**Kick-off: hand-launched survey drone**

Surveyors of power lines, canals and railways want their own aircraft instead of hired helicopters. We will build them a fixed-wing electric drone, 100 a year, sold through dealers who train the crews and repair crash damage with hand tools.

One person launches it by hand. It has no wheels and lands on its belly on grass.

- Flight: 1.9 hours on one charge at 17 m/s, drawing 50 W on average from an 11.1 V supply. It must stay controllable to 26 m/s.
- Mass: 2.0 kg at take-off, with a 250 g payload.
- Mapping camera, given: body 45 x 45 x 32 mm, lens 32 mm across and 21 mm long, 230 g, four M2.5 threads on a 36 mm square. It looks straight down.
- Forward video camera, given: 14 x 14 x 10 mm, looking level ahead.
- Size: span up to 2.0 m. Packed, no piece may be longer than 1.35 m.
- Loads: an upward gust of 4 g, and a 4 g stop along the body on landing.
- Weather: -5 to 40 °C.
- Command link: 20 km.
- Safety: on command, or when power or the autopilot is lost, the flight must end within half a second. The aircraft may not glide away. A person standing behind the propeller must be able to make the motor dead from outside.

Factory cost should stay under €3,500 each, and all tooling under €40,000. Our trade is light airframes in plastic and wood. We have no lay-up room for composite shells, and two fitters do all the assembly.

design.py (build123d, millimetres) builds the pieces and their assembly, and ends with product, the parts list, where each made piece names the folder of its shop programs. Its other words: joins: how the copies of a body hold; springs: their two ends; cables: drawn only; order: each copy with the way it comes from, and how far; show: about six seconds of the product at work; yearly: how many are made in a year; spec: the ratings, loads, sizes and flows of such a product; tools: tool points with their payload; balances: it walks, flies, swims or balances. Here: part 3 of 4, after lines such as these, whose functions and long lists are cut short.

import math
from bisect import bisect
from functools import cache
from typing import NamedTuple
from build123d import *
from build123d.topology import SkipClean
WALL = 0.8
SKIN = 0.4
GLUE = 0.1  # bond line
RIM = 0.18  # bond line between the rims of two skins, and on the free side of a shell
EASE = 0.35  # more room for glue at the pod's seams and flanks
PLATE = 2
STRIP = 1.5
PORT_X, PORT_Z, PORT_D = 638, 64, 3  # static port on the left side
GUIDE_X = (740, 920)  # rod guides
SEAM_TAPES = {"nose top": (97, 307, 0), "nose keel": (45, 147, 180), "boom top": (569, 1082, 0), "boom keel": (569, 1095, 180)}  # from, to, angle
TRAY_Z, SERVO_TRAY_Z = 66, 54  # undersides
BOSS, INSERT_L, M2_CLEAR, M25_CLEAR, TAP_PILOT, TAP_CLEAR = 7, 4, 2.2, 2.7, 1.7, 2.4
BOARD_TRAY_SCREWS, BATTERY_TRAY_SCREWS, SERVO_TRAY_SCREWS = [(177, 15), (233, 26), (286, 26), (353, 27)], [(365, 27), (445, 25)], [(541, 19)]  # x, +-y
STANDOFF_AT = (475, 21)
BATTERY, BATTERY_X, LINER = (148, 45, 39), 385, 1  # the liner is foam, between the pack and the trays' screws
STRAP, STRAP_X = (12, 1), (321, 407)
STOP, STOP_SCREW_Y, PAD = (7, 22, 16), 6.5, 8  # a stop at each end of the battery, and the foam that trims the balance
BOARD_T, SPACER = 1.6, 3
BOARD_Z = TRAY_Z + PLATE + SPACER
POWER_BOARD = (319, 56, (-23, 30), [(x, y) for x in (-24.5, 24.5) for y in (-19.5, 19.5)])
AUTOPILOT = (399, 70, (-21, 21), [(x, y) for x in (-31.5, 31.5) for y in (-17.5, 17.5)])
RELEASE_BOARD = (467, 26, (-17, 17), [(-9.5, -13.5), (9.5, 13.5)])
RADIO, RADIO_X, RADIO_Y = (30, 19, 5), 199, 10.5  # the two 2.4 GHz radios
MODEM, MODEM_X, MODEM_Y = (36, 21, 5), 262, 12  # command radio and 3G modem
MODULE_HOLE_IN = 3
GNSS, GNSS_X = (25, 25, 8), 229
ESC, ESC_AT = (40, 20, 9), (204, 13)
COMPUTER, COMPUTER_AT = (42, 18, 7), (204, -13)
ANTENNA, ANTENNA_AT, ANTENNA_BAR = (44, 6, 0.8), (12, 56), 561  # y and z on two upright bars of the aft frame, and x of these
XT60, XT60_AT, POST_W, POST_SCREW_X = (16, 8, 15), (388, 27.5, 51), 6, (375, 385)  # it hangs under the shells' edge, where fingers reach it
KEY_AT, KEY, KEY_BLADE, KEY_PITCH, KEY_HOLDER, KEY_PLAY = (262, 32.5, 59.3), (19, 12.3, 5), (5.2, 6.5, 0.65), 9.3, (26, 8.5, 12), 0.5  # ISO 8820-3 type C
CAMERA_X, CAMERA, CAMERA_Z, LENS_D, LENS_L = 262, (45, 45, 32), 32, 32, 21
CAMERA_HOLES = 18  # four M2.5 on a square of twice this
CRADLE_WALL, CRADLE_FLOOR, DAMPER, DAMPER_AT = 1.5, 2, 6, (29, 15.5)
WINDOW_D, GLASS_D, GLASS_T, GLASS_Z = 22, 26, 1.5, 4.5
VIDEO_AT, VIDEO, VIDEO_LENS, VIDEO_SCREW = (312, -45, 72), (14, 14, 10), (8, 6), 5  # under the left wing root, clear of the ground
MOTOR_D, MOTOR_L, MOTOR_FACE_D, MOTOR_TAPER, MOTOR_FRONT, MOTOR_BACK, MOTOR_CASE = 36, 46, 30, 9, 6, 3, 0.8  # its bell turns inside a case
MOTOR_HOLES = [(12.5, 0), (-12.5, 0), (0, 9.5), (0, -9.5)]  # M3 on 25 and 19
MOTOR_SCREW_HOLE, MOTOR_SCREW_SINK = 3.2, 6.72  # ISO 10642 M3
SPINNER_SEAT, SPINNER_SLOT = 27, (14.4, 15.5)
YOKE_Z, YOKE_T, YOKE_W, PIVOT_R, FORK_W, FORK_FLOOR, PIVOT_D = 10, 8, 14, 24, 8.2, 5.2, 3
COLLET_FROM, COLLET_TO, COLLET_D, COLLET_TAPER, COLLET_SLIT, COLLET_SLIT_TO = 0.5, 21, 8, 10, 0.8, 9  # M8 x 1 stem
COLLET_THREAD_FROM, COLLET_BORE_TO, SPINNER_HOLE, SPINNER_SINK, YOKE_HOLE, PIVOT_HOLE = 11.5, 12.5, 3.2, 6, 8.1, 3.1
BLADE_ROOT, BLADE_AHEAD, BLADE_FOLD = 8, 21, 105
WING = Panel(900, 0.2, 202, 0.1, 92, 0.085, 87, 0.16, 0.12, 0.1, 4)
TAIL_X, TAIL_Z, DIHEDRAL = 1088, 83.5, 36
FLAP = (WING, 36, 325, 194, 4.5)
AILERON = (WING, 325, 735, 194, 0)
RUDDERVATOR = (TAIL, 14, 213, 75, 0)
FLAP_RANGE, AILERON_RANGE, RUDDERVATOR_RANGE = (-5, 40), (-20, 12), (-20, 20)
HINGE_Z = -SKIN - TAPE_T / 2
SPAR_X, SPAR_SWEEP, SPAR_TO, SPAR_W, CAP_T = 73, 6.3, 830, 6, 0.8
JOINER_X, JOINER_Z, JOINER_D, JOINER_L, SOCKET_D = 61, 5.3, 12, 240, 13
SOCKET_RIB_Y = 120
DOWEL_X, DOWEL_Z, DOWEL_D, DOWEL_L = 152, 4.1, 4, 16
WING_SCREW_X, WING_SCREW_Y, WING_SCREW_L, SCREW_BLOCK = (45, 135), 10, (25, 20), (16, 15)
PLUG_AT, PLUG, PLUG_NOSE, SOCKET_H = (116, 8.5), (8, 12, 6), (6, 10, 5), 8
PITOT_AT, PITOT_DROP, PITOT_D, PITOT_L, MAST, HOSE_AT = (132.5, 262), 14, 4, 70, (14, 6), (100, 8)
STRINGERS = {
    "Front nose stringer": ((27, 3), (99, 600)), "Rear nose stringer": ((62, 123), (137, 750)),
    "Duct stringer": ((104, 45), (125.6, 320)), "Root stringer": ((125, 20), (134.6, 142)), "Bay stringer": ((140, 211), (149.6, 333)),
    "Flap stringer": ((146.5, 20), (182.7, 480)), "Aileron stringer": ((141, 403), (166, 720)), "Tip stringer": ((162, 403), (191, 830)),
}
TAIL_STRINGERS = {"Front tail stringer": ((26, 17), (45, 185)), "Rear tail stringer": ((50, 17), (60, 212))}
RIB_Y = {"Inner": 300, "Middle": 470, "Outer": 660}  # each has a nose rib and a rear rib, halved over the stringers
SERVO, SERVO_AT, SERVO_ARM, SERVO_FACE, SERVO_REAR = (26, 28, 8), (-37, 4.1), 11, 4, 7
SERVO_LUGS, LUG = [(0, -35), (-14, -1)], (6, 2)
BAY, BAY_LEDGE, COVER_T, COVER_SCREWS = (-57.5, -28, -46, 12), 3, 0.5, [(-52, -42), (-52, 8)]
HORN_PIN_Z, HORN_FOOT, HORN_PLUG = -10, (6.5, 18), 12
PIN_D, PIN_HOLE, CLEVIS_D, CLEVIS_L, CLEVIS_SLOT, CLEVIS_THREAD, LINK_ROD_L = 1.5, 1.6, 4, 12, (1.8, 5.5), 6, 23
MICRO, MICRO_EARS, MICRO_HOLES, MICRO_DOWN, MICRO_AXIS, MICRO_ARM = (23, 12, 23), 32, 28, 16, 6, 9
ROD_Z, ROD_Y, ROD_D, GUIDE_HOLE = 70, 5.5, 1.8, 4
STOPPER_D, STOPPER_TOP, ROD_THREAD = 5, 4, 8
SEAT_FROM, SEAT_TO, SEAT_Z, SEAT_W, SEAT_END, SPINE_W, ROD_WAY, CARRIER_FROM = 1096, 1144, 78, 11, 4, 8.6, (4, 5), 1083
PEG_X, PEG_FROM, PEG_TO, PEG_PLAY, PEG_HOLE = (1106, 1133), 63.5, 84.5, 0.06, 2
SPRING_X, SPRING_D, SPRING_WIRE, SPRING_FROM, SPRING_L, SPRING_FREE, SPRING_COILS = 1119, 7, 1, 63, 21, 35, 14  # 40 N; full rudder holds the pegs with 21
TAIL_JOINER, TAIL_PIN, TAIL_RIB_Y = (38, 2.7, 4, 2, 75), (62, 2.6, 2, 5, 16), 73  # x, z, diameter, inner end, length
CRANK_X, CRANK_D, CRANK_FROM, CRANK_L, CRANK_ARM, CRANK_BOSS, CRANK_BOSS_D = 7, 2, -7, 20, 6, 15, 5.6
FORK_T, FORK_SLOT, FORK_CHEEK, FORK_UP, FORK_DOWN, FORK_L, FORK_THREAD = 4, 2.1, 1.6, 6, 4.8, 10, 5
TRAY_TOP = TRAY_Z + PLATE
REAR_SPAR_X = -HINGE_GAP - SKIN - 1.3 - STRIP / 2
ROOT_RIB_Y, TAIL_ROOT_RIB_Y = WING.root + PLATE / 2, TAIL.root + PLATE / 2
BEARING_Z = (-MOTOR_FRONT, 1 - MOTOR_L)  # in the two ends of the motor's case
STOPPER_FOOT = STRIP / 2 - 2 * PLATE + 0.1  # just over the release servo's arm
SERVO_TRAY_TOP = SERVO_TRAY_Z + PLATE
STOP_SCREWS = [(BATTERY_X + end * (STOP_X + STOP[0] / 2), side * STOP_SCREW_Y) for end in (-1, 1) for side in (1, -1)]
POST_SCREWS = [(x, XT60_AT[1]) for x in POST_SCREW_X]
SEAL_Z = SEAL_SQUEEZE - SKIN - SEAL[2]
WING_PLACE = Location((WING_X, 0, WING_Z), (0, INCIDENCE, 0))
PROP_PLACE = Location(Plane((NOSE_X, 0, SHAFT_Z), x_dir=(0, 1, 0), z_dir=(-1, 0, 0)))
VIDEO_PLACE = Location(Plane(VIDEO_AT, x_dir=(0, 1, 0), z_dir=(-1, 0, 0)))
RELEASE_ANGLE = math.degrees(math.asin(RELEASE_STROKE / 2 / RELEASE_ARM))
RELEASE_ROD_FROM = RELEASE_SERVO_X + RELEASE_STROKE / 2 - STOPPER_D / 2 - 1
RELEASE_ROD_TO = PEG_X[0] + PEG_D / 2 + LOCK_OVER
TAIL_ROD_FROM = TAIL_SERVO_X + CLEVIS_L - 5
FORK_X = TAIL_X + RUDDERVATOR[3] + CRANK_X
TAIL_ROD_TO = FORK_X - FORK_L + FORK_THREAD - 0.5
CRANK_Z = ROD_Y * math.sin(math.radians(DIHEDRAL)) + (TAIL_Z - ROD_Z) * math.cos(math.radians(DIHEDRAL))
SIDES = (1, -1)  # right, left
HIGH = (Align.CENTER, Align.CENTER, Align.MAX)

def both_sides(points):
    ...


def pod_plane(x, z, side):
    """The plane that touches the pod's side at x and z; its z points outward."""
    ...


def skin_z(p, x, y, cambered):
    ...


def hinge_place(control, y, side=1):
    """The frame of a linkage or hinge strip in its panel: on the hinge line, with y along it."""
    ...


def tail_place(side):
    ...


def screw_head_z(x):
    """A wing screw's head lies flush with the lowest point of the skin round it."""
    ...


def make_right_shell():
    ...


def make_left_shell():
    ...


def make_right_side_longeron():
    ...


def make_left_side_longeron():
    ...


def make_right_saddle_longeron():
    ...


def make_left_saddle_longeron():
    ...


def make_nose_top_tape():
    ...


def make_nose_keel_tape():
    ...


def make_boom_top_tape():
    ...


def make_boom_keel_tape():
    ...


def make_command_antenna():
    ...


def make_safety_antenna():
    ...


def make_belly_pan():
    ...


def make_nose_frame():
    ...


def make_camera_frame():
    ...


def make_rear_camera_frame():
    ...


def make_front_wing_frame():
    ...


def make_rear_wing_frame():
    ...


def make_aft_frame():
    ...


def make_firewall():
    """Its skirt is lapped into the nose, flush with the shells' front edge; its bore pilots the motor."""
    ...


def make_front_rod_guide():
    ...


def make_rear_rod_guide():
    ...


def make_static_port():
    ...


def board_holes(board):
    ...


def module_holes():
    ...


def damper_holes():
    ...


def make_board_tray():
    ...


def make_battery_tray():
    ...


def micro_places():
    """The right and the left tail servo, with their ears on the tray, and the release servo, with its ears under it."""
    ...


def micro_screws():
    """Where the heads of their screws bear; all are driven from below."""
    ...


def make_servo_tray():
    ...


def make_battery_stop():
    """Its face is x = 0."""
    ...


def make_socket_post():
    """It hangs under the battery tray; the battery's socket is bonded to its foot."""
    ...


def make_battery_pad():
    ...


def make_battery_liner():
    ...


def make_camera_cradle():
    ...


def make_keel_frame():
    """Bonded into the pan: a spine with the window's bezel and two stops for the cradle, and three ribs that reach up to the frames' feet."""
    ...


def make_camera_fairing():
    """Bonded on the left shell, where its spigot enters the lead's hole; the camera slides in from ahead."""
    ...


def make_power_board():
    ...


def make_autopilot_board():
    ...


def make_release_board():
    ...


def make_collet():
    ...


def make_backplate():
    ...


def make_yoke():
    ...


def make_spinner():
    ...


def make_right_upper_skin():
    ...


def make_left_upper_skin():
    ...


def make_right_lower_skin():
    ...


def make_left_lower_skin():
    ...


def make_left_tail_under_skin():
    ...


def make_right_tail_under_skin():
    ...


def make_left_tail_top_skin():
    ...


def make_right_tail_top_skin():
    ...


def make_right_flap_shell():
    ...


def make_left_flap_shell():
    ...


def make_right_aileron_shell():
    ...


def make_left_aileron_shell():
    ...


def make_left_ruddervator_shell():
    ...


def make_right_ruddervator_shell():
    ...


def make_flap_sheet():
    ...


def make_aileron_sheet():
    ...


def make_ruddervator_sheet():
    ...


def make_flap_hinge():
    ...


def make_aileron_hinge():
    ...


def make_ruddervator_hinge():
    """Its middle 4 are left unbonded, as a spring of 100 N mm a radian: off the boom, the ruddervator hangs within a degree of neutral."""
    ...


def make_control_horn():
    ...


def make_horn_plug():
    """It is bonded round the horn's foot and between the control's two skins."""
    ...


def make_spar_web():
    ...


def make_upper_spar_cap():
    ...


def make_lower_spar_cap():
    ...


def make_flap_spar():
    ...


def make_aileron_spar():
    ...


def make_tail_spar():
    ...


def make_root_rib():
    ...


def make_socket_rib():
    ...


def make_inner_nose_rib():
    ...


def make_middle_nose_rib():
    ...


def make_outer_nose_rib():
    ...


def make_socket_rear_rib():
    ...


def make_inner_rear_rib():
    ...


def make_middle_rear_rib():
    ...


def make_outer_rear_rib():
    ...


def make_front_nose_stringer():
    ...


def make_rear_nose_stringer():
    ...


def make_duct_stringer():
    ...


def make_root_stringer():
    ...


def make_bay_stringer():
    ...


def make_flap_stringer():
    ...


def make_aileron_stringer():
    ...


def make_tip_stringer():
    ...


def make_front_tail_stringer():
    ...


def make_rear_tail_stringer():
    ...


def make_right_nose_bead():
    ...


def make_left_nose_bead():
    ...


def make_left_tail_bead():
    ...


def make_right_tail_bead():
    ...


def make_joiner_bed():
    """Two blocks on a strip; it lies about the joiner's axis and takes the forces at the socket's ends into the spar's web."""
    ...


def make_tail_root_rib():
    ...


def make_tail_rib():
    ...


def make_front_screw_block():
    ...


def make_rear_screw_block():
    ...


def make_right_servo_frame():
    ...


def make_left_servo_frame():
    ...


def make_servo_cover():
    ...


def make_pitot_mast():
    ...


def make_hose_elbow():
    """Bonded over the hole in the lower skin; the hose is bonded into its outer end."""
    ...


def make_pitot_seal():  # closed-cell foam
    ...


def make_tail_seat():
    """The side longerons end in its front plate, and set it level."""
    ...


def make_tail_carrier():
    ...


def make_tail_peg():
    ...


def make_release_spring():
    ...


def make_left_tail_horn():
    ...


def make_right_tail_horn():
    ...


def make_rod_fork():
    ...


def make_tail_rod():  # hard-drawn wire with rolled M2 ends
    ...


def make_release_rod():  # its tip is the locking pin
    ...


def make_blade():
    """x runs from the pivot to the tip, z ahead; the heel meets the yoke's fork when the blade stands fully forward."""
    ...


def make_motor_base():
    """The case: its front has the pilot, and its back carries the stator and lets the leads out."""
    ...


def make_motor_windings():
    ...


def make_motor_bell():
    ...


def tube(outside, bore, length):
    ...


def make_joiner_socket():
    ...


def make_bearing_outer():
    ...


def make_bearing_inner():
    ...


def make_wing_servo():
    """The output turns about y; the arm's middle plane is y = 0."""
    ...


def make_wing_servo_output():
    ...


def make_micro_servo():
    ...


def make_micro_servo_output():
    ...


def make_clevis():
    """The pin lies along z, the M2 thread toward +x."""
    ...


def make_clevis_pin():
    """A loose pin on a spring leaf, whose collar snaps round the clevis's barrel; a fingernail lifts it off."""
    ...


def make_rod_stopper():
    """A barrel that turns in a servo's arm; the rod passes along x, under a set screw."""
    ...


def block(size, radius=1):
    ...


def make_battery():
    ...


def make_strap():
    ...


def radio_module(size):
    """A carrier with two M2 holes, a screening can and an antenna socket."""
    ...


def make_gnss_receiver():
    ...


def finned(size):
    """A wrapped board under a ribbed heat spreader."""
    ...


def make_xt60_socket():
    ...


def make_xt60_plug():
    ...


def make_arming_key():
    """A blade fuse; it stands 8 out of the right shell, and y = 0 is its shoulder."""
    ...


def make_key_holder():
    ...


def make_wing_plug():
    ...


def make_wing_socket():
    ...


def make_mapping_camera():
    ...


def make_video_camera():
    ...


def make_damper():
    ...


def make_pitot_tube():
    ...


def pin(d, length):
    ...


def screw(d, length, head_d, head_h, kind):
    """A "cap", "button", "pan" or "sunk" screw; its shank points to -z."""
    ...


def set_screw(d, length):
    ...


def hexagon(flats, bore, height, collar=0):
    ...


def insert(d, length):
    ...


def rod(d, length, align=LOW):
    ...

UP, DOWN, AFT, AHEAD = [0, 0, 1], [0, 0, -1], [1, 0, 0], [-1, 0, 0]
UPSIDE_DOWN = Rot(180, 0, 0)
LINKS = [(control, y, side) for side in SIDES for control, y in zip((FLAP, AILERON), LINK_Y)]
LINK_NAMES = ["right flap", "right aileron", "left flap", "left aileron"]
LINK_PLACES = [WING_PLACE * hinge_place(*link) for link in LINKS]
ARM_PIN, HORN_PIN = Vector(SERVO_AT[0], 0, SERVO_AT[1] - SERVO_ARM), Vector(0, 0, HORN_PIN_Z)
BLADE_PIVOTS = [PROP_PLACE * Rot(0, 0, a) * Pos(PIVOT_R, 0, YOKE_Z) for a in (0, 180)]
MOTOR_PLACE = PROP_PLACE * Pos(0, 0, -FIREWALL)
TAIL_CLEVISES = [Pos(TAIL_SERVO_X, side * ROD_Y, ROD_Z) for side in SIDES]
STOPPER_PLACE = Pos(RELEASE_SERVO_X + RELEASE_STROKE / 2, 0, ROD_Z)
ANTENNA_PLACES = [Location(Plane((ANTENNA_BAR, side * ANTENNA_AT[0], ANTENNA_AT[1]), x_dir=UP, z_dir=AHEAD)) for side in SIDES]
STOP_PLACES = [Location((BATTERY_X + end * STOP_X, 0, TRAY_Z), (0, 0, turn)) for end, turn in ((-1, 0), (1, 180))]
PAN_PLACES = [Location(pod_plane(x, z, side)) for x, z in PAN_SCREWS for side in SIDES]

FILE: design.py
TRAY_FIXINGS = [Pos(x, y, TRAY_TOP) for x, y in both_sides(BOARD_TRAY_SCREWS + BATTERY_TRAY_SCREWS)] + [Pos(x, y, SERVO_TRAY_TOP) for x, y in both_sides(SERVO_TRAY_SCREWS)]
BOARD_FIXINGS = [hole for board in (POWER_BOARD, AUTOPILOT, RELEASE_BOARD) for hole in board_holes(board)]
WING_FIXINGS = [(x, side * WING_SCREW_Y) for x in WING_SCREW_X for side in SIDES]


def toward(point, direction):
    """A place whose z points that way."""
    return Location(Plane(point, z_dir=direction))


def across(x):
    """A flat piece that stands across the pod."""
    return Location(Plane.YZ.offset(x))


def chordwise(y):
    """A rib's place in its panel."""
    return Location(Plane((0, y, 0), x_dir=(1, 0, 0), z_dir=(0, -1, 0)))


def spanwise(side):
    """A spar's place along y."""
    return Location(Plane((0, 0, 0), x_dir=(0, side, 0), z_dir=(side, 0, 0)))


def flipped(side):
    """Flat pieces and servos serve the other side turned over."""
    return Rot(0 if side > 0 else 180, 0, 0)


def spar_place(side):
    return WING_PLACE * Location((SPAR_X, 0, 0), (0, 0, -side * SPAR_SWEEP)) * spanwise(side)


def rear_spar_place(control, side):
    return hinge_place(control, control[2], side) * Pos(REAR_SPAR_X, 0, 0) * spanwise(side)


def stringer_places(name):
    """Right and left."""
    panels = [(WING_PLACE, side) for side in SIDES] if name in STRINGERS else [(tail_place(side), -side) for side in SIDES]
    (x0, y0), (x1, y1) = {**STRINGERS, **TAIL_STRINGERS}[name]
    sweep = math.degrees(math.atan2(x1 - x0, y1 - y0))
    return [panel * Location((x0, side * y0, 0), (0, 0, -side * sweep)) * spanwise(side) for panel, side in panels]


def rib_places(y):
    return [WING_PLACE * chordwise(side * y) for side in SIDES]


def sheet_place(side):
    return Pos(0, 0, -SKIN / 2) * flipped(side)


def hinge_middle(control, side):
    return hinge_place(control, (control[1] + control[2]) / 2, side) * Pos(0, 0, HINGE_Z)


def tail_pin_place(side, x, z, start):
    return tail_place(side) * toward((x, -side * start, z), (0, -side, 0))


def clevis_places():
    ends = [(ARM_PIN, HORN_PIN - ARM_PIN), (HORN_PIN, ARM_PIN - HORN_PIN)]
    return [place * Location(Plane(at, x_dir=way, z_dir=(0, 1, 0))) for place in LINK_PLACES for at, way in ends] + TAIL_CLEVISES


def bay_points(points, z):
    return [place * Pos(x, side * y, z) * UPSIDE_DOWN for place, (_, _, side) in zip(LINK_PLACES, LINKS) for x, y in points]


def at(place, *point):
    """A point of that place, in the product's frame."""
    return list((place * Pos(*(point or (0, 0, 0)))).position)


def way(place, *direction):
    return list(Vector(at(place, *direction)) - Vector(at(place)))


def copies(piece, *numbers):
    return [f"{piece}-{n}" for n in numbers]


def first(piece, count, start=1):
    return copies(piece, *range(start, start + count))


if __name__ == "__main__":
    button_6, sunk_10 = screw(2.5, 6, 4.7, 1.4, "button"), screw(2, 10, 4.48, 1.24, "sunk")
    small_insert, small_nut, tapping = insert(2.5, INSERT_L), hexagon(4, 2, 1.6), screw(2.2, 6.5, 4.2, 1.8, "pan")
    clevis, clevis_pin, blade = make_clevis(), make_clevis_pin(), make_blade()
    root_rib, socket_rib, front_block, rear_block = make_root_rib(), make_socket_rib(), make_front_screw_block(), make_rear_screw_block()
    wing_servo, wing_output, micro, micro_output = make_wing_servo(), make_wing_servo_output(), make_micro_servo(), make_micro_servo_output()
    horn, cover, spacer, damper, antenna = make_control_horn(), make_servo_cover(), tube(4, M2_CLEAR, SPACER), make_damper(), block(ANTENNA)
    sunk_5, pan_4, pan_5, pan_8 = screw(2, 5, 4.48, 1.24, "sunk"), screw(2, 4, 4, 1.6, "pan"), screw(2, 5, 4, 1.6, "pan"), screw(2, 8, 4, 1.6, "pan")
    assembly = Compound(children=[
        Location() * make_right_shell(),  # Right shell-1
        Location() * make_left_shell(),  # Left shell-1
        Location() * make_belly_pan(),  # Belly pan-1
        Location() * make_right_side_longeron(),  # Right side longeron-1
        Location() * make_left_side_longeron(),  # Left side longeron-1
        Location() * make_right_saddle_longeron(),  # Right saddle longeron-1
        Location() * make_left_saddle_longeron(),  # Left saddle longeron-1
        Location() * make_nose_top_tape(),  # Nose top tape-1
        Location() * make_nose_keel_tape(),  # Nose keel tape-1
        Location() * make_boom_top_tape(),  # Boom top tape-1
        Location() * make_boom_keel_tape(),  # Boom keel tape-1
        Location() * make_nose_frame(),  # Nose frame-1
        Location() * make_camera_frame(),  # Camera frame-1
        Location() * make_rear_camera_frame(),  # Rear camera frame-1
        Location() * make_front_wing_frame(),  # Front wing frame-1
        Location() * make_rear_wing_frame(),  # Rear wing frame-1
        Location() * make_aft_frame(),  # Aft frame-1
        PROP_PLACE * make_firewall(),  # Firewall-1
        across(GUIDE_X[0]) * make_front_rod_guide(),  # Front rod guide-1
        across(GUIDE_X[1]) * make_rear_rod_guide(),  # Rear rod guide-1
        Location(pod_plane(PORT_X, PORT_Z, -1)) * make_static_port(),  # Static port-1
        *[place * Pos(0, 0, -WALL - RIM - EASE - 0.2) * small_insert for place in PAN_PLACES],  # Small insert
        *[place * UPSIDE_DOWN * small_insert for place in TRAY_FIXINGS],  # Small insert
        *[WING_PLACE * Pos(x, y, skin_z(WING, x, WING_SCREW_Y, False) - SKIN - 0.3) * insert(4, 8) for x, y in WING_FIXINGS],  # Wing insert
        *[place * button_6 for place in PAN_PLACES],  # Pan screw
        *[place * Pos(0, 0, -PLATE) * UPSIDE_DOWN * button_6 for place in TRAY_FIXINGS],  # Tray screw
        Location() * make_keel_frame(),  # Keel frame-1
        Pos(CAMERA_X, 0, GLASS_Z) * rod(GLASS_D, GLASS_T),  # Camera window-1

        MOTOR_PLACE * make_motor_base(),  # Motor base-1
        MOTOR_PLACE * make_motor_windings(),  # Motor windings-1
        MOTOR_PLACE * make_motor_bell(),  # Motor bell-1
        *[MOTOR_PLACE * Pos(0, 0, z) * make_bearing_outer() for z in BEARING_Z],  # Motor bearing outer ring
        *[MOTOR_PLACE * Pos(0, 0, z) * make_bearing_inner() for z in BEARING_Z],  # Motor bearing inner ring
        *[PROP_PLACE * Pos(x, y, 0) * screw(3, 8, MOTOR_SCREW_SINK, 1.86, "sunk") for x, y in MOTOR_HOLES],  # Motor screw
        PROP_PLACE * make_collet(),  # Collet-1
        PROP_PLACE * make_backplate(),  # Backplate-1
        PROP_PLACE * Pos(0, 0, YOKE_Z) * make_yoke(),  # Yoke-1
        PROP_PLACE * Pos(0, 0, YOKE_Z + YOKE_T / 2) * hexagon(13, COLLET_D, 6.8),  # Propeller nut-1
        PROP_PLACE * make_spinner(),  # Spinner-1
        PROP_PLACE * Pos(0, 0, SPINNER_SEAT) * screw(3, 12, 5.5, 3, "cap"),  # Spinner screw-1
        *[pivot * Rot(0, -BLADE_AHEAD, 0) * blade for pivot in BLADE_PIVOTS],  # Blade
        *[pivot * toward((0, YOKE_W / 2, 0), (0, 1, 0)) * screw(PIVOT_D, 20, 5.7, 1.65, "button") for pivot in BLADE_PIVOTS],  # Blade screw
        *[pivot * toward((0, -YOKE_W / 2, 0), (0, -1, 0)) * hexagon(5.5, PIVOT_D, 2.4, 1.6) for pivot in BLADE_PIVOTS],  # Blade nut

        Pos(0, 0, TRAY_Z) * make_board_tray(),  # Board tray-1
        Pos(0, 0, TRAY_Z) * make_battery_tray(),  # Battery tray-1
        Pos(0, 0, SERVO_TRAY_Z) * make_servo_tray(),  # Servo tray-1
        *[Pos(x, y, SERVO_TRAY_TOP) * hexagon(5, 2.5, TRAY_Z - SERVO_TRAY_TOP) for x, y in both_sides([STANDOFF_AT])],  # Standoff
        *[Pos(x, y, TRAY_TOP) * button_6 for x, y in both_sides([STANDOFF_AT])],  # Tray screw
        *[Pos(x, y, SERVO_TRAY_Z) * UPSIDE_DOWN * button_6 for x, y in both_sides([STANDOFF_AT])],  # Tray screw
        Pos(POWER_BOARD[0], 0, BOARD_Z) * make_power_board(),  # Power board-1
        Pos(AUTOPILOT[0], 0, BOARD_Z) * make_autopilot_board(),  # Autopilot board-1
        Pos(RELEASE_BOARD[0], 0, BOARD_Z) * make_release_board(),  # Release board-1
        *[Pos(x, y, TRAY_TOP) * spacer for x, y in BOARD_FIXINGS],  # Board spacer
        *[Pos(x, y, TRAY_Z) * UPSIDE_DOWN * sunk_10 for x, y in BOARD_FIXINGS],  # Board screw
        *[Pos(x, y, BOARD_Z + BOARD_T) * small_nut for x, y in BOARD_FIXINGS],  # Small nut
        Pos(RADIO_X, RADIO_Y, TRAY_TOP) * radio_module(RADIO),  # Picture radio-1
        Pos(RADIO_X, -RADIO_Y, TRAY_TOP) * radio_module(RADIO),  # Safety radio-1
        Pos(MODEM_X, MODEM_Y, TRAY_TOP) * radio_module(MODEM),  # Command radio-1
        Pos(MODEM_X, -MODEM_Y, TRAY_TOP) * radio_module(MODEM),  # Cellular modem-1
        *[Pos(x, y, TRAY_Z) * UPSIDE_DOWN * sunk_5 for x, y in module_holes()],  # Module screw
        *[place * antenna for place in ANTENNA_PLACES],  # Antenna
        Location() * make_command_antenna(),  # Command antenna-1
        Location() * make_safety_antenna(),  # Safety antenna-1
        Pos(GNSS_X, 0, TRAY_TOP) * make_gnss_receiver(),  # Satellite receiver-1
        Pos(*ESC_AT, TRAY_Z) * UPSIDE_DOWN * finned(ESC),  # Motor controller-1

        Pos(*COMPUTER_AT, TRAY_Z) * UPSIDE_DOWN * finned(COMPUTER),  # Mission computer-1
        Pos(BATTERY_X, 0, TRAY_Z - LINER) * make_battery(),  # Battery-1
        Pos(BATTERY_X, 0, TRAY_Z - LINER) * make_battery_liner(),  # Battery liner-1
        *[Pos(x, 0, TRAY_TOP - (BATTERY[2] + LINER + PLATE) / 2) * make_strap() for x in STRAP_X],  # Battery strap
        *[place * make_battery_stop() for place in STOP_PLACES],  # Battery stop
        *[Pos(x, y, TRAY_TOP) * tapping for x, y in STOP_SCREWS + POST_SCREWS],  # Stop screw
        *[place * Pos(0, 0, -STOP[2] / 2 - 1) * across(0) * make_battery_pad() for place in STOP_PLACES],  # Battery pad
        Location() * make_socket_post(),  # Socket post-1
        Pos(XT60_AT) * make_xt60_socket(),  # Battery socket-1
        Pos(XT60_AT) * make_xt60_plug(),  # Battery plug-1
        Pos(KEY_AT) * make_key_holder(),  # Key holder-1
        Pos(KEY_AT) * make_arming_key(),  # Arming key-1
        Location() * make_camera_cradle(),  # Camera cradle-1
        Pos(CAMERA_X, 0, CAMERA_Z) * make_mapping_camera(),  # Mapping camera-1
        *[Pos(CAMERA_X + x, y, CAMERA_Z - CRADLE_FLOOR) * UPSIDE_DOWN * button_6 for x, y in both_sides([(-CAMERA_HOLES, CAMERA_HOLES), (CAMERA_HOLES, CAMERA_HOLES)])],  # Camera screw
        Location() * make_camera_fairing(),  # Camera fairing-1
        VIDEO_PLACE * make_video_camera(),  # Forward camera-1
        *[VIDEO_PLACE * Pos(0, side * VIDEO_SCREW, -VIDEO[2] - PLATE) * UPSIDE_DOWN * pan_5 for side in SIDES],  # Forward camera screw
        *[Pos(x, y, TRAY_Z - DAMPER) * damper for x, y in damper_holes()],  # Camera damper
        *[Pos(x, y, TRAY_TOP) * pan_4 for x, y in damper_holes()],  # Damper screw
        *[Pos(x, y, TRAY_Z - DAMPER - CRADLE_FLOOR) * UPSIDE_DOWN * pan_4 for x, y in damper_holes()],  # Damper screw

        WING_PLACE * make_right_upper_skin(),  # Right upper skin-1
        WING_PLACE * make_left_upper_skin(),  # Left upper skin-1
        WING_PLACE * make_right_lower_skin(),  # Right lower skin-1
        WING_PLACE * make_left_lower_skin(),  # Left lower skin-1
        *[spar_place(side) * make_spar_web() for side in SIDES],  # Spar web
        *[spar_place(side) * make_upper_spar_cap() for side in SIDES],  # Upper spar cap
        *[spar_place(side) * make_lower_spar_cap() for side in SIDES],  # Lower spar cap
        *[WING_PLACE * rear_spar_place(FLAP, side) * make_flap_spar() for side in SIDES],  # Flap spar
        *[WING_PLACE * rear_spar_place(AILERON, side) * make_aileron_spar() for side in SIDES],  # Aileron spar
        *[place * root_rib for place in rib_places(ROOT_RIB_Y)],  # Root rib
        *[place * socket_rib for place in rib_places(SOCKET_RIB_Y)],  # Socket rib
        *[place * make_socket_rear_rib() for place in rib_places(SOCKET_RIB_Y)],  # Socket rear rib
        *[place * make_inner_nose_rib() for place in rib_places(RIB_Y["Inner"])],  # Inner nose rib
        *[place * make_inner_rear_rib() for place in rib_places(RIB_Y["Inner"])],  # Inner rear rib
        *[place * make_middle_nose_rib() for place in rib_places(RIB_Y["Middle"])],  # Middle nose rib
        *[place * make_middle_rear_rib() for place in rib_places(RIB_Y["Middle"])],  # Middle rear rib
        *[place * make_outer_nose_rib() for place in rib_places(RIB_Y["Outer"])],  # Outer nose rib
        *[place * make_outer_rear_rib() for place in rib_places(RIB_Y["Outer"])],  # Outer rear rib
        *[place * make_front_nose_stringer() for place in stringer_places("Front nose stringer")],  # Front nose stringer
        *[place * make_rear_nose_stringer() for place in stringer_places("Rear nose stringer")],  # Rear nose stringer
        *[place * make_duct_stringer() for place in stringer_places("Duct stringer")],  # Duct stringer
        *[place * make_root_stringer() for place in stringer_places("Root stringer")],  # Root stringer
        *[place * make_bay_stringer() for place in stringer_places("Bay stringer")],  # Bay stringer
        *[place * make_flap_stringer() for place in stringer_places("Flap stringer")],  # Flap stringer
        *[place * make_aileron_stringer() for place in stringer_places("Aileron stringer")],  # Aileron stringer
        *[place * make_tip_stringer() for place in stringer_places("Tip stringer")],  # Tip stringer
        WING_PLACE * make_right_nose_bead(),  # Right nose bead-1
        WING_PLACE * make_left_nose_bead(),  # Left nose bead-1
        *[WING_PLACE * chordwise(side * WING_SCREW_Y) * front_block for side in SIDES],  # Front screw block
        *[WING_PLACE * chordwise(side * WING_SCREW_Y) * rear_block for side in SIDES],  # Rear screw block
        *[WING_PLACE * toward((JOINER_X, side * WING.root, JOINER_Z), (0, side, 0)) * make_joiner_socket() for side in SIDES],  # Joiner socket
        *[WING_PLACE * Pos(JOINER_X, 0, JOINER_Z) * flipped(side) * make_joiner_bed() for side in SIDES],  # Joiner bed
        WING_PLACE * toward((JOINER_X, -JOINER_L / 2, JOINER_Z), (0, 1, 0)) * tube(JOINER_D - 0.06, JOINER_D - 2, JOINER_L),  # Wing joiner-1
        WING_PLACE * toward((DOWEL_X, -DOWEL_L / 2, DOWEL_Z), (0, 1, 0)) * pin(DOWEL_D, DOWEL_L),  # Wing dowel-1
        *[WING_PLACE * Pos(x, y, screw_head_z(x)) * screw(4, WING_SCREW_L[0], 8.96, 2.48, "sunk") for x, y in WING_FIXINGS[:2]],  # Front wing screw
        *[WING_PLACE * Pos(x, y, screw_head_z(x)) * screw(4, WING_SCREW_L[1], 8.96, 2.48, "sunk") for x, y in WING_FIXINGS[2:]],  # Rear wing screw
        *[WING_PLACE * Pos(x, y, GLUE) * make_wing_plug() for x, y in both_sides([PLUG_AT])],  # Wing plug
        *[WING_PLACE * Pos(x, y, -SKIN - GLUE) * make_wing_socket() for x, y in both_sides([PLUG_AT])],  # Wing socket
        WING_PLACE * Pos(*PITOT_AT, 0) * make_pitot_mast(),  # Pitot mast-1
        WING_PLACE * toward((PITOT_AT[0] + 1, PITOT_AT[1], -PITOT_DROP), AHEAD) * make_pitot_tube(),  # Pitot tube-1
        WING_PLACE * Pos(*HOSE_AT, GLUE) * make_hose_elbow(),  # Hose elbow-1
        WING_PLACE * Pos(*HOSE_AT, SEAL_Z) * make_pitot_seal(),  # Pitot seal-1
        WING_PLACE * make_right_flap_shell(),  # Right flap shell-1
        WING_PLACE * make_left_flap_shell(),  # Left flap shell-1
        WING_PLACE * make_right_aileron_shell(),  # Right aileron shell-1
        WING_PLACE * make_left_aileron_shell(),  # Left aileron shell-1
        *[WING_PLACE * sheet_place(side) * make_flap_sheet() for side in SIDES],  # Flap sheet
        *[WING_PLACE * sheet_place(side) * make_aileron_sheet() for side in SIDES],  # Aileron sheet
        *[WING_PLACE * hinge_middle(FLAP, side) * make_flap_hinge() for side in SIDES],  # Flap hinge
        *[WING_PLACE * hinge_middle(AILERON, side) * make_aileron_hinge() for side in SIDES],  # Aileron hinge
        *[place * make_right_servo_frame() for place in LINK_PLACES[:2]],  # Right servo frame
        *[place * make_left_servo_frame() for place in LINK_PLACES[2:]],  # Left servo frame
        *[place * Pos(SERVO_AT[0], 0, SERVO_AT[1]) * flipped(link[2]) * wing_servo for place, link in zip(LINK_PLACES, LINKS)],  # Wing servo
        *[place * Pos(SERVO_AT[0], 0, SERVO_AT[1]) * Rot(0, 0, 90 - 90 * link[2]) * wing_output for place, link in zip(LINK_PLACES, LINKS)],  # Wing servo output
        *[place * tapping for place in bay_points([(SERVO_AT[0] + x, y) for x, y in SERVO_LUGS], SERVO_AT[1] - LUG[1] / 2)],  # Servo screw
        *[place * Pos(0, 0, GLUE - COVER_T / 2) * flipped(link[2]) * cover for place, link in zip(LINK_PLACES, LINKS)],  # Servo cover
        *[place * tapping for place in bay_points(COVER_SCREWS, GLUE - COVER_T)],  # Cover screw
        *[place * chordwise(0) * horn for place in LINK_PLACES],  # Control horn
        *[place * chordwise(0) * make_horn_plug() for place in LINK_PLACES],  # Horn plug
        *[place * toward((ARM_PIN + HORN_PIN) / 2, HORN_PIN - ARM_PIN) * Pos(0, 0, LINK_ROD_L / 2) * rod(2, LINK_ROD_L, HIGH) for place in LINK_PLACES],  # Link rod
        *[place * clevis for place in clevis_places()],  # Clevis
        *[place * toward((CLEVIS_L, 0, 0), AFT) * small_nut for place in clevis_places()],  # Link nut
        *[place * clevis_pin for place in clevis_places()],  # Clevis pin

        *[place * micro for place in micro_places()],  # Tail servo
        *[Location(place.position, (0, 0, turn)) * micro_output for place, turn in zip(micro_places(), (0, 180, RELEASE_ANGLE))],  # Tail servo output
        *[place * pan_8 for place in micro_screws()],  # Tail servo screw
        *[place * Pos(0, 0, -2 * PLATE) * UPSIDE_DOWN * small_nut for place in micro_screws()],  # Small nut
        *[toward((TAIL_ROD_FROM, side * ROD_Y, ROD_Z), AFT) * make_tail_rod() for side in SIDES],  # Tail rod
        *[Location((FORK_X, side * ROD_Y, ROD_Z), (90 + side * DIHEDRAL, 0, 0)) * make_rod_fork() for side in SIDES],  # Rod fork
        *[toward((FORK_X - FORK_L, side * ROD_Y, ROD_Z), AHEAD) * small_nut for side in SIDES],  # Small nut
        toward((RELEASE_ROD_FROM, 0, ROD_Z), AFT) * make_release_rod(),  # Release rod-1
        STOPPER_PLACE * make_rod_stopper(),  # Rod stopper-1
        STOPPER_PLACE * Pos(0, 0, STOPPER_FOOT - STRIP - 0.8) * tube(4, PIN_D - 0.06, 0.6),  # Stopper washer-1
        STOPPER_PLACE * Pos(0, 0, ROD_D / 2 + 3) * set_screw(3, 3),  # Stopper screw-1
        Location() * make_tail_seat(),  # Tail seat-1
        Pos(SPRING_X, 0, SPRING_FROM) * make_release_spring(),  # Release spring-1
        Location() * make_tail_carrier(),  # Tail carrier-1
        *[Pos(x, 0, PEG_FROM) * make_tail_peg() for x in PEG_X],  # Tail peg
        tail_place(1) * make_right_tail_top_skin(),  # Right tail top skin-1
        tail_place(-1) * make_left_tail_top_skin(),  # Left tail top skin-1
        tail_place(1) * make_right_tail_under_skin(),  # Right tail under skin-1
        tail_place(-1) * make_left_tail_under_skin(),  # Left tail under skin-1
        *[tail_place(side) * chordwise(-side * TAIL_ROOT_RIB_Y) * make_tail_root_rib() for side in SIDES],  # Tail root rib
        *[tail_place(side) * chordwise(-side * TAIL_RIB_Y) * make_tail_rib() for side in SIDES],  # Tail rib
        *[tail_place(side) * rear_spar_place(RUDDERVATOR, -side) * make_tail_spar() for side in SIDES],  # Tail spar
        *[place * make_front_tail_stringer() for place in stringer_places("Front tail stringer")],  # Front tail stringer
        *[place * make_rear_tail_stringer() for place in stringer_places("Rear tail stringer")],  # Rear tail stringer
        tail_place(1) * make_right_tail_bead(),  # Right tail bead-1
        tail_place(-1) * make_left_tail_bead(),  # Left tail bead-1
        *[tail_pin_place(side, *TAIL_JOINER[:2], TAIL_JOINER[3]) * rod(TAIL_JOINER[2] - 0.06, TAIL_JOINER[4]) for side in SIDES],  # Tail joiner
        *[tail_pin_place(side, *TAIL_PIN[:2], TAIL_PIN[3]) * pin(TAIL_PIN[2], TAIL_PIN[4]) for side in SIDES],  # Tail locating pin
        tail_place(1) * make_right_ruddervator_shell(),  # Right ruddervator shell-1
        tail_place(-1) * make_left_ruddervator_shell(),  # Left ruddervator shell-1
        *[tail_place(side) * sheet_place(-side) * make_ruddervator_sheet() for side in SIDES],  # Ruddervator sheet
        *[tail_place(side) * hinge_middle(RUDDERVATOR, -side) * make_ruddervator_hinge() for side in SIDES],  # Ruddervator hinge
        tail_place(1) * make_right_tail_horn(),  # Right tail horn-1
        tail_place(-1) * make_left_tail_horn(),  # Left tail horn-1
        *[tail_pin_place(side, RUDDERVATOR[3] + CRANK_X, CRANK_Z, CRANK_FROM) * pin(CRANK_D, CRANK_L) for side in SIDES],  # Horn pin
    ])


# The product

SILVER, PEARL, BLACK, BOARD_GREEN = "#b9b4ac paint", "#ece6ea paint", "black plastic", "green plastic"
LAMINATE, SINTERED = ("phenolic laminate", "#b8b078 plastic"), ("PA12", "white plastic")
LIFT, LIFT_Y, TAIL_LOAD = 44, 380, 10
MOTOR = "brushless outrunner motor in a fixed case 36 x 46, 1000 KV, 11.1 V, 30 A, 300 W, shaft 5, leads at the back"
WING_SERVO = "flat wing servo 26 x 28 x 8, coreless, metal gears 280:1, ball bearing, potentiometer, 0.45 N m, 5 V, 1 A"
TAIL_SERVO = "micro servo 23 x 12, coreless, metal gears 260:1, ball bearing, potentiometer, 0.3 N m, 5 V, 0.8 A, rated to 6 V"
FRAME_INSERTS = [  # each frame with its small and its wing inserts
    ("Nose frame-1", (1, 2, 5, 6), ()), ("Camera frame-1", (7, 8), ()), ("Rear camera frame-1", (9, 10), ()),
    ("Front wing frame-1", (11, 12, 13, 14), (1, 2)), ("Rear wing frame-1", (15, 16), (3, 4)), ("Aft frame-1", (3, 4, 17, 18), ()),
]
NOSE_RIBS, REAR_RIBS = [f"{place} nose rib" for place in RIB_Y], [f"{place} rear rib" for place in ("Socket", *RIB_Y)]
TAPES = [f"{seam.capitalize()} tape" for seam in SEAM_TAPES]


def made(names, material, finish):
    return {name: {"folder": name.lower().replace(" ", "_"), "material": material, "finish": finish} for name in names}


def handed(*names):
    return [f"{side} {name}" for name in names for side in ("Right", "Left")]


def unit(name, material, finish, grams, *threads):
    return {"bought": name, "material": material, "finish": finish, "grams": grams, **({"threads": list(threads)} if threads else {})}


def thread(d, pitch, start, end, male=False):
    return {"male": male, "d": d, "pitch": pitch, "from": list(start), "to": list(end)}


def module(name, size, grams):
    holes = [thread(2, 0.4, (x, 0, 0), (x, 0, 3.5)) for x in (MODULE_HOLE_IN - size[0] / 2, size[0] / 2 - MODULE_HOLE_IN)]
    return unit(name, "FR4 and tinplate", "tin", grams, *holes)


def list_pieces():
    pieces = {
        **made([*handed("shell", "tail top skin", "tail under skin", "ruddervator shell"), "Belly pan", "Ruddervator sheet"], "PC", SILVER),
        **made([*handed("upper skin", "lower skin", "flap shell", "aileron shell"), "Flap sheet", "Aileron sheet", "Servo cover"], "PC", PEARL),
        **made(["Flap hinge", "Aileron hinge"], "fabric", "#ece6ea fabric"),
        **made(["Ruddervator hinge"], "PET", "#b9b4ac plastic"),
        **made(["Front rod guide", "Rear rod guide", "Board tray", "Battery tray", "Servo tray", "Root rib", "Socket rib", "Front screw block",
                "Rear screw block", "Tail spar", "Tail root rib", "Tail rib", "Control horn"], *LAMINATE),
        **made(["Nose frame", "Camera frame", "Rear camera frame", "Front wing frame", "Rear wing frame", "Aft frame", "Keel frame", "Camera cradle", "Battery stop",
                "Socket post", "Joiner bed", "Horn plug", "Pitot mast", "Hose elbow", "Tail seat", *handed("servo frame")], *SINTERED),
        **made(["Tail carrier", "Camera fairing", *handed("tail horn")], "PA12", SILVER),
        **made(["Spar web", "Flap spar", "Aileron spar", *NOSE_RIBS, *REAR_RIBS, *STRINGERS, *TAIL_STRINGERS], "cedar", "cedar"),
        **made(["Battery pad", "Battery liner", "Pitot seal"], "foam", "dark grey foam"),
        **made(["Spinner", "Backplate", "Firewall"], "aluminium 6061-T6", "aluminium"),
        **made(["Collet", "Tail peg", "Rod fork"], "aluminium 7075-T6", "aluminium"),
        **made(["Yoke"], "aluminium 7075-T6", "black anodised"),
        **made(["Static port"], "aluminium 6061-T6", "black anodised"),
        **made(["Tail rod", "Release rod", "Release spring"], "stainless steel 304", "stainless steel"),
        **made(["Power board", "Autopilot board", "Release board"], "FR4", BOARD_GREEN),
        "Motor base": unit(MOTOR, "aluminium", "black anodised", 28, *[thread(3, 0.5, (x, y, 0), (x, y, -MOTOR_FRONT)) for x, y in MOTOR_HOLES]),
        "Motor windings": unit(MOTOR, "copper on silicon steel", "copper", 40),
        "Motor bell": unit(MOTOR, "aluminium and steel", "grey anodised", 34),
        "Motor bearing outer ring": unit(MOTOR, "steel", "steel", 1.2),
        "Motor bearing inner ring": unit(MOTOR, "steel", "steel", 0.6),
        "Motor controller": unit("sensorless brushless speed controller 40 A, 2 to 4 cells, with brake", "FR4 and aluminium", "red plastic", 24),
        "Blade": unit("folding propeller blade 11 x 7, root 8, pivot 3", "carbon-filled PA6", BLACK, 6.5),
        "Battery": unit("lithium polymer pack 3S 11.1 V 8900 mAh with protection board and thermistor", "pouch cells", "blue plastic", 550),
        "Battery socket": unit("XT60 socket 60 A", "PA6 and brass", "yellow plastic", 3.5),
        "Battery plug": unit("XT60 plug 60 A", "PA6 and brass", "yellow plastic", 3.5),
        "Arming key": unit("blade fuse ISO 8820-3 type C, 40 A, 32 V", "PA6 and zinc", "orange plastic", 1.4),
        "Key holder": unit("in-line holder for a blade fuse type C, 40 A, with leads", "PA6 and brass", BLACK, 5),
        "Battery strap": unit("hook-and-loop strap 12 x 220", "fabric", "black fabric", 1.5),
        "Picture radio": module("2.4 GHz data radio module 630 mW, 5 V 2 W", RADIO, 6),
        "Safety radio": module("2.4 GHz safety link module 100 mW, 5 V 0.4 W", RADIO, 5),
        "Command radio": module("869 MHz radio modem 500 mW, 5 V 1.5 W", MODEM, 8),
        "Cellular modem": module("3G modem module, 5 V 1.5 W", MODEM, 8),
        "Antenna": unit("adhesive strip antenna 44 x 6, 1700 to 2700 MHz, with coaxial lead", "FR4", BLACK, 0.6),
        "Command antenna": unit("adhesive film antenna 86 x 8, 869 MHz, with coaxial lead", "polyimide", BLACK, 0.5),
        "Safety antenna": unit("adhesive film antenna 44 x 8, 2.4 GHz, with coaxial lead", "polyimide", BLACK, 0.3),
        "Satellite receiver": unit("GNSS receiver with patch antenna, three constellations, 5 V 0.3 W", "ceramic and FR4", "#c9a27a plastic", 12),
        "Mission computer": unit("computer module with memory card, 5 V 2 W", "FR4 and aluminium", "aluminium", 12),
        "Mapping camera": unit("21.4 megapixel global shutter camera with lens, 38 x 32 degrees, 5 V 3 W", "aluminium", "black anodised", 230,
                               *[thread(2.5, 0.45, (x, y, 0), (x, y, 5)) for x, y in both_sides([(-CAMERA_HOLES, CAMERA_HOLES), (CAMERA_HOLES, CAMERA_HOLES)])]),
        "Forward camera": unit("waterproof video camera 14 x 14, 5 V 0.5 W", "ABS", BLACK, 5,
                               *[thread(2, 0.4, (0, side * VIDEO_SCREW, -VIDEO[2]), (0, side * VIDEO_SCREW, 4 - VIDEO[2])) for side in SIDES]),
        "Camera damper": unit("vibration mount 6 x 6, two M2 holes", "silicone and brass", "blue plastic", 0.5, thread(2, 0.4, (0, 0, 0), (0, 0, 2.6)), thread(2, 0.4, (0, 0, DAMPER), (0, 0, DAMPER - 2.6))),
        "Camera window": unit("coated glass window 26 x 1.5", "glass", "clear", 2),
        "Pitot tube": unit("pitot tube 4 x 70", "aluminium", "aluminium", 2),
        "Wing servo": unit(WING_SERVO, "aluminium", "black anodised", 10),
        "Wing servo output": unit(WING_SERVO, "steel and POM", "white plastic", 0.8),
        "Tail servo": unit(TAIL_SERVO, "PA6", BLACK, 11),
        "Tail servo output": unit(TAIL_SERVO, "steel and POM", "white plastic", 0.8),
        "Clevis": unit("clevis M2 for a 1.5 pin", "aluminium", "aluminium", 0.35, thread(2, 0.4, (CLEVIS_L, 0, 0), (CLEVIS_L - CLEVIS_THREAD, 0, 0))),
        "Clevis pin": unit("spring clip with 1.5 pin for an M2 clevis", "spring steel", "steel", 0.13),
        "Rod stopper": unit("linkage stopper 5 x 7 for a 1.8 rod", "brass", "nickel", 0.8, thread(3, 0.5, (0, 0, STOPPER_TOP), (0, 0, 0))),
        "Stopper washer": unit("push-on retaining washer for a 1.5 pin", "PA6", "white plastic", 0.02),
        "Wing plug": unit("keyed six-pole plug 5 A", "PA6 and brass", "green plastic", 1.5),
        "Wing socket": unit("keyed six-pole socket 5 A", "PA6 and brass", "green plastic", 1.2),
        "Upper spar cap": unit("pultruded carbon strip 6 x 0.8, cut for the upper skin", "carbon fibre", BLACK, 6.2),
        "Lower spar cap": unit("pultruded carbon strip 6 x 0.8, cut for the lower skin", "carbon fibre", BLACK, 6.2),
        "Wing joiner": unit("carbon tube 12 x 10 x 240", "carbon fibre", BLACK, 12.5),
        "Joiner socket": unit("carbon sleeve 13 x 12 x 122, one end plugged", "carbon fibre", BLACK, 3.8),
        "Tail joiner": unit("carbon rod 4 x 75", "carbon fibre", BLACK, 1.4),
        **dict.fromkeys(handed("side longeron"), unit("pultruded carbon square tube 3 x 3, bore 2, 875 long", "carbon fibre", BLACK, 7.9)),
        **dict.fromkeys(handed("saddle longeron"), unit("pultruded carbon square tube 3 x 3, bore 2, 415 long", "carbon fibre", BLACK, 3.7)),
        "Nose top tape": unit("glass tape 12 x 0.25, 210 long, laid wet in epoxy", "glass fibre", "#d8dcc8 plastic", 1.1),
        "Nose keel tape": unit("glass tape 12 x 0.25, 105 long, laid wet in epoxy", "glass fibre", "#d8dcc8 plastic", 0.6),
        "Boom top tape": unit("unidirectional carbon tape 12 x 0.25, 515 long, laid wet in epoxy", "carbon fibre", BLACK, 2.4),
        "Boom keel tape": unit("unidirectional carbon tape 12 x 0.25, 525 long, laid wet in epoxy", "carbon fibre", BLACK, 2.4),
        **dict.fromkeys(handed("nose bead"), unit("epoxy resin filled with glass microspheres, 15 ml", "epoxy resin", "white plastic", 9)),
        **dict.fromkeys(handed("tail bead"), unit("epoxy resin filled with glass microspheres, 1.4 ml", "epoxy resin", "white plastic", 0.8)),
        "Board spacer": unit("round spacer M2 x 3, bore 2.2, outside 4, nylon", "PA6", "white plastic", 0.03),
        "Standoff": unit("hexagon standoff M2.5 x 10, female-female, 5 across flats, brass", "brass", "brass", 1.4, thread(2.5, 0.45, (0, 0, 0), (0, 0, TRAY_Z - SERVO_TRAY_TOP))),
    }
    standard = {
        "Small insert": "INSERT M2.5x4", "Wing insert": "INSERT M4x8", "Pan screw": "ISO7380 M2.5x6", "Tray screw": "ISO7380 M2.5x6", "Camera screw": "ISO7380 M2.5x6",
        "Motor screw": "ISO10642 M3x8", "Propeller nut": "ISO4032 M8x1", "Spinner screw": "ISO4762 M3x12", "Blade screw": "ISO7380 M3x20", "Blade nut": "ISO10511 M3",
        "Board screw": "ISO10642 M2x10", "Module screw": "ISO10642 M2x5", "Small nut": "ISO4032 M2", "Forward camera screw": "ISO7045 M2x5", "Damper screw": "ISO7045 M2x4",
        "Front wing screw": "ISO10642 M4x25", "Rear wing screw": "ISO10642 M4x20", "Wing dowel": "ISO2338 4x16", "Servo screw": "TAPPING 2.2x6.5", "Cover screw": "TAPPING 2.2x6.5",
        "Stop screw": "TAPPING 2.2x6.5",
        "Link rod": "ROD M2x23", "Link nut": "ISO4032 M2", "Tail servo screw": "ISO7045 M2x8", "Tail locating pin": "ISO2338 2x16", "Horn pin": "ISO2338 2x20",
        "Stopper screw": "ISO4026 M3x3",
    }
    pieces.update({name: {"bought": size} for name, size in standard.items()})
    for name in ("Front wing screw", "Rear wing screw", "Pan screw"):  # these are undone in the field, and have a nylon patch instead
        pieces[name]["finish"] = "stainless steel"
    for name in ("Flap hinge", "Aileron hinge", "Ruddervator hinge", "Clevis pin", "Command antenna", "Safety antenna", *TAPES):
        pieces[name]["flexible"] = True
    pieces["Rod fork"]["threads"] = [thread(2, 0.4, (-FORK_L, 0, 0), (FORK_THREAD - FORK_L, 0, 0))]
    ends = (0, ROD_THREAD), (TAIL_ROD_TO - TAIL_ROD_FROM, TAIL_ROD_TO - TAIL_ROD_FROM - ROD_THREAD)
    pieces["Tail rod"]["threads"] = [thread(2, 0.4, (0, 0, start), (0, 0, end), True) for start, end in ends]
    pieces["Collet"]["threads"] = [thread(COLLET_D, 1, (0, 0, COLLET_TO), (0, 0, COLLET_THREAD_FROM), True), thread(3, 0.5, (0, 0, COLLET_TO), (0, 0, COLLET_BORE_TO))]
    return pieces


def hinge(name, on, place, axis, limits=None, **more):
    return {"name": name, "type": "hinge", "on": on, "moves": name, "at": at(place), "axis": way(place, *axis), **({"range": list(limits)} if limits else {}), **more}


def mechanism():
    """Bodies, joints, loops, stops and drives."""
    bodies = {"airframe": [], "propeller": [
        "Motor bell-1", *first("Motor bearing inner ring", 2), "Collet-1", "Backplate-1", "Yoke-1", "Propeller nut-1", "Spinner-1", "Spinner screw-1", *first("Blade screw", 2), *first("Blade nut", 2)]}
    joints, loops, stops = [hinge("propeller", "airframe", PROP_PLACE, (0, 0, 1))], [], []
    drives = [{"joint": "propeller", "by": ["Motor windings-1", "Motor bell-1"], "rated": 0.2, "peak": 0.28, "speed": 8500 * 6, "brake": False}]  # stopped by shorting its windings
    for n, (name, pivot) in enumerate(zip(("right blade", "left blade"), BLADE_PIVOTS), 1):
        bodies[name] = [f"Blade-{n}"]
        joints.append(hinge(name, "propeller", pivot, (0, 1, 0), (0, BLADE_FOLD), holds_by="load"))
        stops.append({"joint": name, "at": 0, "between": [f"Blade-{n}", "Yoke-1"]})
    gain = (HINGE_Z - HORN_PIN_Z) / SERVO_ARM
    for n, (name, place, (control, _, side)) in enumerate(zip(LINK_NAMES, LINK_PLACES, LINKS), 1):
        kind, k = name.split()[1].capitalize(), 1 if side > 0 else 2
        bodies[name] = [f"{name.capitalize()} shell-1", f"{kind} sheet-{k}", f"Control horn-{n}", f"Horn plug-{n}"]
        bodies[f"{name} servo"] = [f"Wing servo output-{n}"]
        bodies[f"{name} link"] = [f"Link rod-{n}", *[c for piece in ("Clevis", "Clevis pin", "Link nut") for c in first(piece, 2, 2 * n - 1)]]
        joints += [
            hinge(name, "airframe", place * Pos(0, 0, HINGE_Z), (0, 1, 0), FLAP_RANGE if control is FLAP else AILERON_RANGE, flexes=f"{kind} hinge-{k}"),
            hinge(f"{name} servo", "airframe", place * Pos(SERVO_AT[0], 0, SERVO_AT[1]), (0, 1, 0)),
            hinge(f"{name} link", f"{name} servo", place * Pos(ARM_PIN), (0, 1, 0)),
        ]
        loops.append({"between": [f"{name} link", name], "at": at(place * Pos(HORN_PIN)), "axis": way(place, 0, 1, 0)})
        drives.append({"joint": name, "by": [f"Wing servo-{n}", f"Wing servo output-{n}"], "rated": round(0.15 * gain, 2), "peak": round(0.45 * gain, 2), "speed": round(400 / gain), "brake": False})

    bodies["tail"] = ["Tail carrier-1", *[f"{name}-1" for name in handed("tail top skin", "tail under skin", "tail bead")]]
    bodies["tail"] += [c for name in ("Tail peg", "Tail root rib", "Tail rib", "Tail spar", *TAIL_STRINGERS, "Tail joiner", "Tail locating pin", "Ruddervator hinge") for c in first(name, 2)]
    joints.append({"name": "tail", "type": "slide", "on": "airframe", "moves": "tail", "at": [SPRING_X, 0, SEAT_Z], "axis": UP, "range": [-RIM, SEAT_Z - PEG_FROM + 2],
                   "comes_out": True, "after": {"release": -2 * RELEASE_ANGLE}, "holds_by": ["Release rod-1", "Tail peg-1"]})
    gain = (CRANK_Z - HINGE_Z) / MICRO_ARM
    for n, (hand, side) in enumerate(zip(("right", "left"), SIDES), 1):
        name, panel = f"{hand} ruddervator", tail_place(side)
        bodies[name] = [f"{name.capitalize()} shell-1", f"Ruddervator sheet-{n}", f"{hand.capitalize()} tail horn-1", f"Horn pin-{n}"]
        bodies[f"{name} servo"] = [f"Tail servo output-{n}"]
        bodies[f"{name} rod"] = [f"Tail rod-{n}", f"Rod fork-{n}", f"Small nut-{16 + n}", *[f"{piece}-{8 + n}" for piece in ("Clevis", "Clevis pin", "Link nut")]]
        joints += [
            hinge(name, "tail", panel * hinge_middle(RUDDERVATOR, -side), (0, 1, 0), RUDDERVATOR_RANGE, flexes=f"Ruddervator hinge-{n}"),
            hinge(f"{name} servo", "airframe", micro_places()[n - 1], (0, 0, 1)),
            hinge(f"{name} rod", f"{name} servo", TAIL_CLEVISES[n - 1], (0, 0, 1)),
        ]
        loops += [
            {"between": ["airframe", f"{name} rod"], "type": "slot", "at": [SEAT_TO - 2, side * ROD_Y, ROD_Z], "axis": UP, "along": AFT},
            {"between": [f"{name} rod", name], "type": "slot", "at": [FORK_X, side * ROD_Y, ROD_Z], "axis": way(panel, 0, 1, 0), "along": way(panel, 0, 0, 1)},
        ]
        drives.append({"joint": name, "by": [f"Tail servo-{n}", f"Tail servo output-{n}"], "rated": round(0.1 * gain, 2), "peak": round(0.3 * gain, 2), "speed": round(450 / gain), "brake": False})
    bodies["release"], bodies["release pin"] = ["Tail servo output-3"], ["Release rod-1", "Rod stopper-1", "Stopper washer-1", "Stopper screw-1"]
    joints += [hinge("release", "airframe", micro_places()[2], (0, 0, 1), (-2 * RELEASE_ANGLE, 0)), hinge("release pin", "release", STOPPER_PLACE, (0, 0, 1))]
    loops.append({"between": ["airframe", "release pin"], "type": "slot", "at": [RELEASE_ROD_TO - 2, 0, ROD_Z], "axis": UP, "along": AFT})
    drives.append({"joint": "release", "by": ["Tail servo-3", "Tail servo output-3"], "rated": 0.1, "peak": 0.36, "speed": 540, "brake": False})  # at 6 V
    return {"bodies": bodies, "joints": joints, "loops": loops, "stops": stops, "drives": drives}

def list_joins():
    joins = []

    def join(how, pieces, *others):
        joins.extend([a, b, how] for a in pieces for b in others)

    shells = ["Right shell-1", "Left shell-1"]
    join("glue", [shells[0]], shells[1])
    frames = [holder for holder, _, _ in FRAME_INSERTS]
    join("glue", [*frames, *[f"{name}-1" for name in ("Firewall", "Front rod guide", "Rear rod guide", "Tail seat", *TAPES)]], *shells)
    for hand, shell in zip(("Right", "Left"), shells):
        join("glue", [shell, *frames[1:], "Tail seat-1"], f"{hand} side longeron-1")
        join("glue", [shell, *frames[2:]], f"{hand} saddle longeron-1")
    for holder, small, large in FRAME_INSERTS:
        join("press", copies("Small insert", *small) + copies("Wing insert", *large), holder)  # knurled, and set by heat
    join("glue", ["Command antenna-1"], shells[0])
    join("glue", ["Static port-1", "Safety antenna-1", "Camera fairing-1"], shells[1])
    join("glue", ["Belly pan-1", "Camera window-1"], "Keel frame-1")
    join("glue", first("Wing socket", 2), "Rear wing frame-1")  # the wing's plugs are bonded while they stand in these
    join("glue", ["Pitot seal-1"], "Rear wing frame-1")
    join("glue", first("Antenna", 2), "Aft frame-1")
    join("glue", ["Satellite receiver-1", "Motor controller-1", "Mission computer-1"], "Board tray-1")  # by hook-and-loop pads, and pulled off by hand
    join("glue", ["Battery socket-1"], "Socket post-1")
    join("glue", ["Key holder-1"], "Board tray-1")
    join("glue", ["Release spring-1"], "Tail seat-1")
    for n in (1, 2):
        join("glue", [f"Battery pad-{n}"], f"Battery stop-{n}")
    join("glue", ["Battery liner-1"], "Battery-1")
    join("press", ["Battery plug-1"], "Battery socket-1")  # held by its spring contacts
    join("press", ["Arming key-1"], "Key holder-1")  # held by its spring contacts
    join("tie", first("Battery strap", 2), "Battery-1")  # closed by hook and loop
    join("press", ["Stopper washer-1"], "Rod stopper-1")
    join("clamp", ["Collet-1"], "Motor bell-1")  # the nut draws its four jaws into the backplate's cone; no screw crosses a slit
    for n in range(1, 11):
        join("clamp", [f"Clevis pin-{n}"], f"Clevis-{n}")
    join("glue", ["Wing dowel-1"], "Root rib-1")
    join("glue", ["Right lower skin-1", "Pitot tube-1"], "Pitot mast-1")
    join("glue", ["Hose elbow-1"], "Right lower skin-1")
    for k, hand in enumerate(("Right", "Left"), 1):
        upper, lower = f"{hand} upper skin-1", f"{hand} lower skin-1"
        join("glue", [f"{name}-{k}" for name in ("Root rib", "Socket rib", "Front screw block", "Rear screw block", "Flap spar", "Aileron spar")], upper, lower)
        join("glue", [f"{hand} nose bead-1", *[f"{name}-{k}" for name in (*STRINGERS, *NOSE_RIBS, *REAR_RIBS)]], upper, lower)
        join("glue", [upper, f"Lower spar cap-{k}", f"Wing plug-{k}", *first(f"{hand} servo frame", 2)], lower)
        join("glue", [f"Upper spar cap-{k}"], upper, f"Spar web-{k}")
        join("glue", [f"Lower spar cap-{k}", f"Socket rib-{k}", f"Joiner bed-{k}"], f"Spar web-{k}")
        join("glue", [f"Joiner socket-{k}"], f"Root rib-{k}", f"Socket rib-{k}", f"Joiner bed-{k}")
        for n, kind in enumerate(("Flap", "Aileron"), 2 * k - 1):
            shell, sheet = f"{hand} {kind.lower()} shell-1", f"{kind} sheet-{k}"
            join("glue", [sheet], shell)
            join("glue", [sheet, shell, f"Control horn-{n}"], f"Horn plug-{n}")
            join("glue", [f"{kind} hinge-{k}"], lower, sheet)
        top, under, shell, horn = f"{hand} tail top skin-1", f"{hand} tail under skin-1", f"{hand} ruddervator shell-1", f"{hand} tail horn-1"
        join("glue", [f"{name}-{k}" for name in ("Tail root rib", "Tail rib", "Tail spar", *TAIL_STRINGERS)] + [f"{hand} tail bead-1"], top, under)
        join("glue", [top], under)
        join("glue", [f"Tail joiner-{k}"], f"Tail root rib-{k}", f"Tail rib-{k}", "Tail carrier-1")
        join("glue", [f"Tail locating pin-{k}"], f"Tail root rib-{k}", "Tail carrier-1")
        join("glue", [f"Tail peg-{k}", f"Tail root rib-{k}"], "Tail carrier-1")
        join("glue", [f"Ruddervator sheet-{k}", horn], shell)
        join("glue", [horn, f"Ruddervator hinge-{k}"], f"Ruddervator sheet-{k}")
        join("glue", [f"Ruddervator hinge-{k}"], top)
        join("glue", [f"Horn pin-{k}"], horn)
    return joins


def put(names, direction=None, travel=30, **more):
    names = [names] if isinstance(names, str) else list(names)
    return {"put": names, **({"from": list(direction), "travel": travel} if direction else {}), **more}


def group(name, *group_steps):
    return {"group": name, "steps": list(group_steps)}
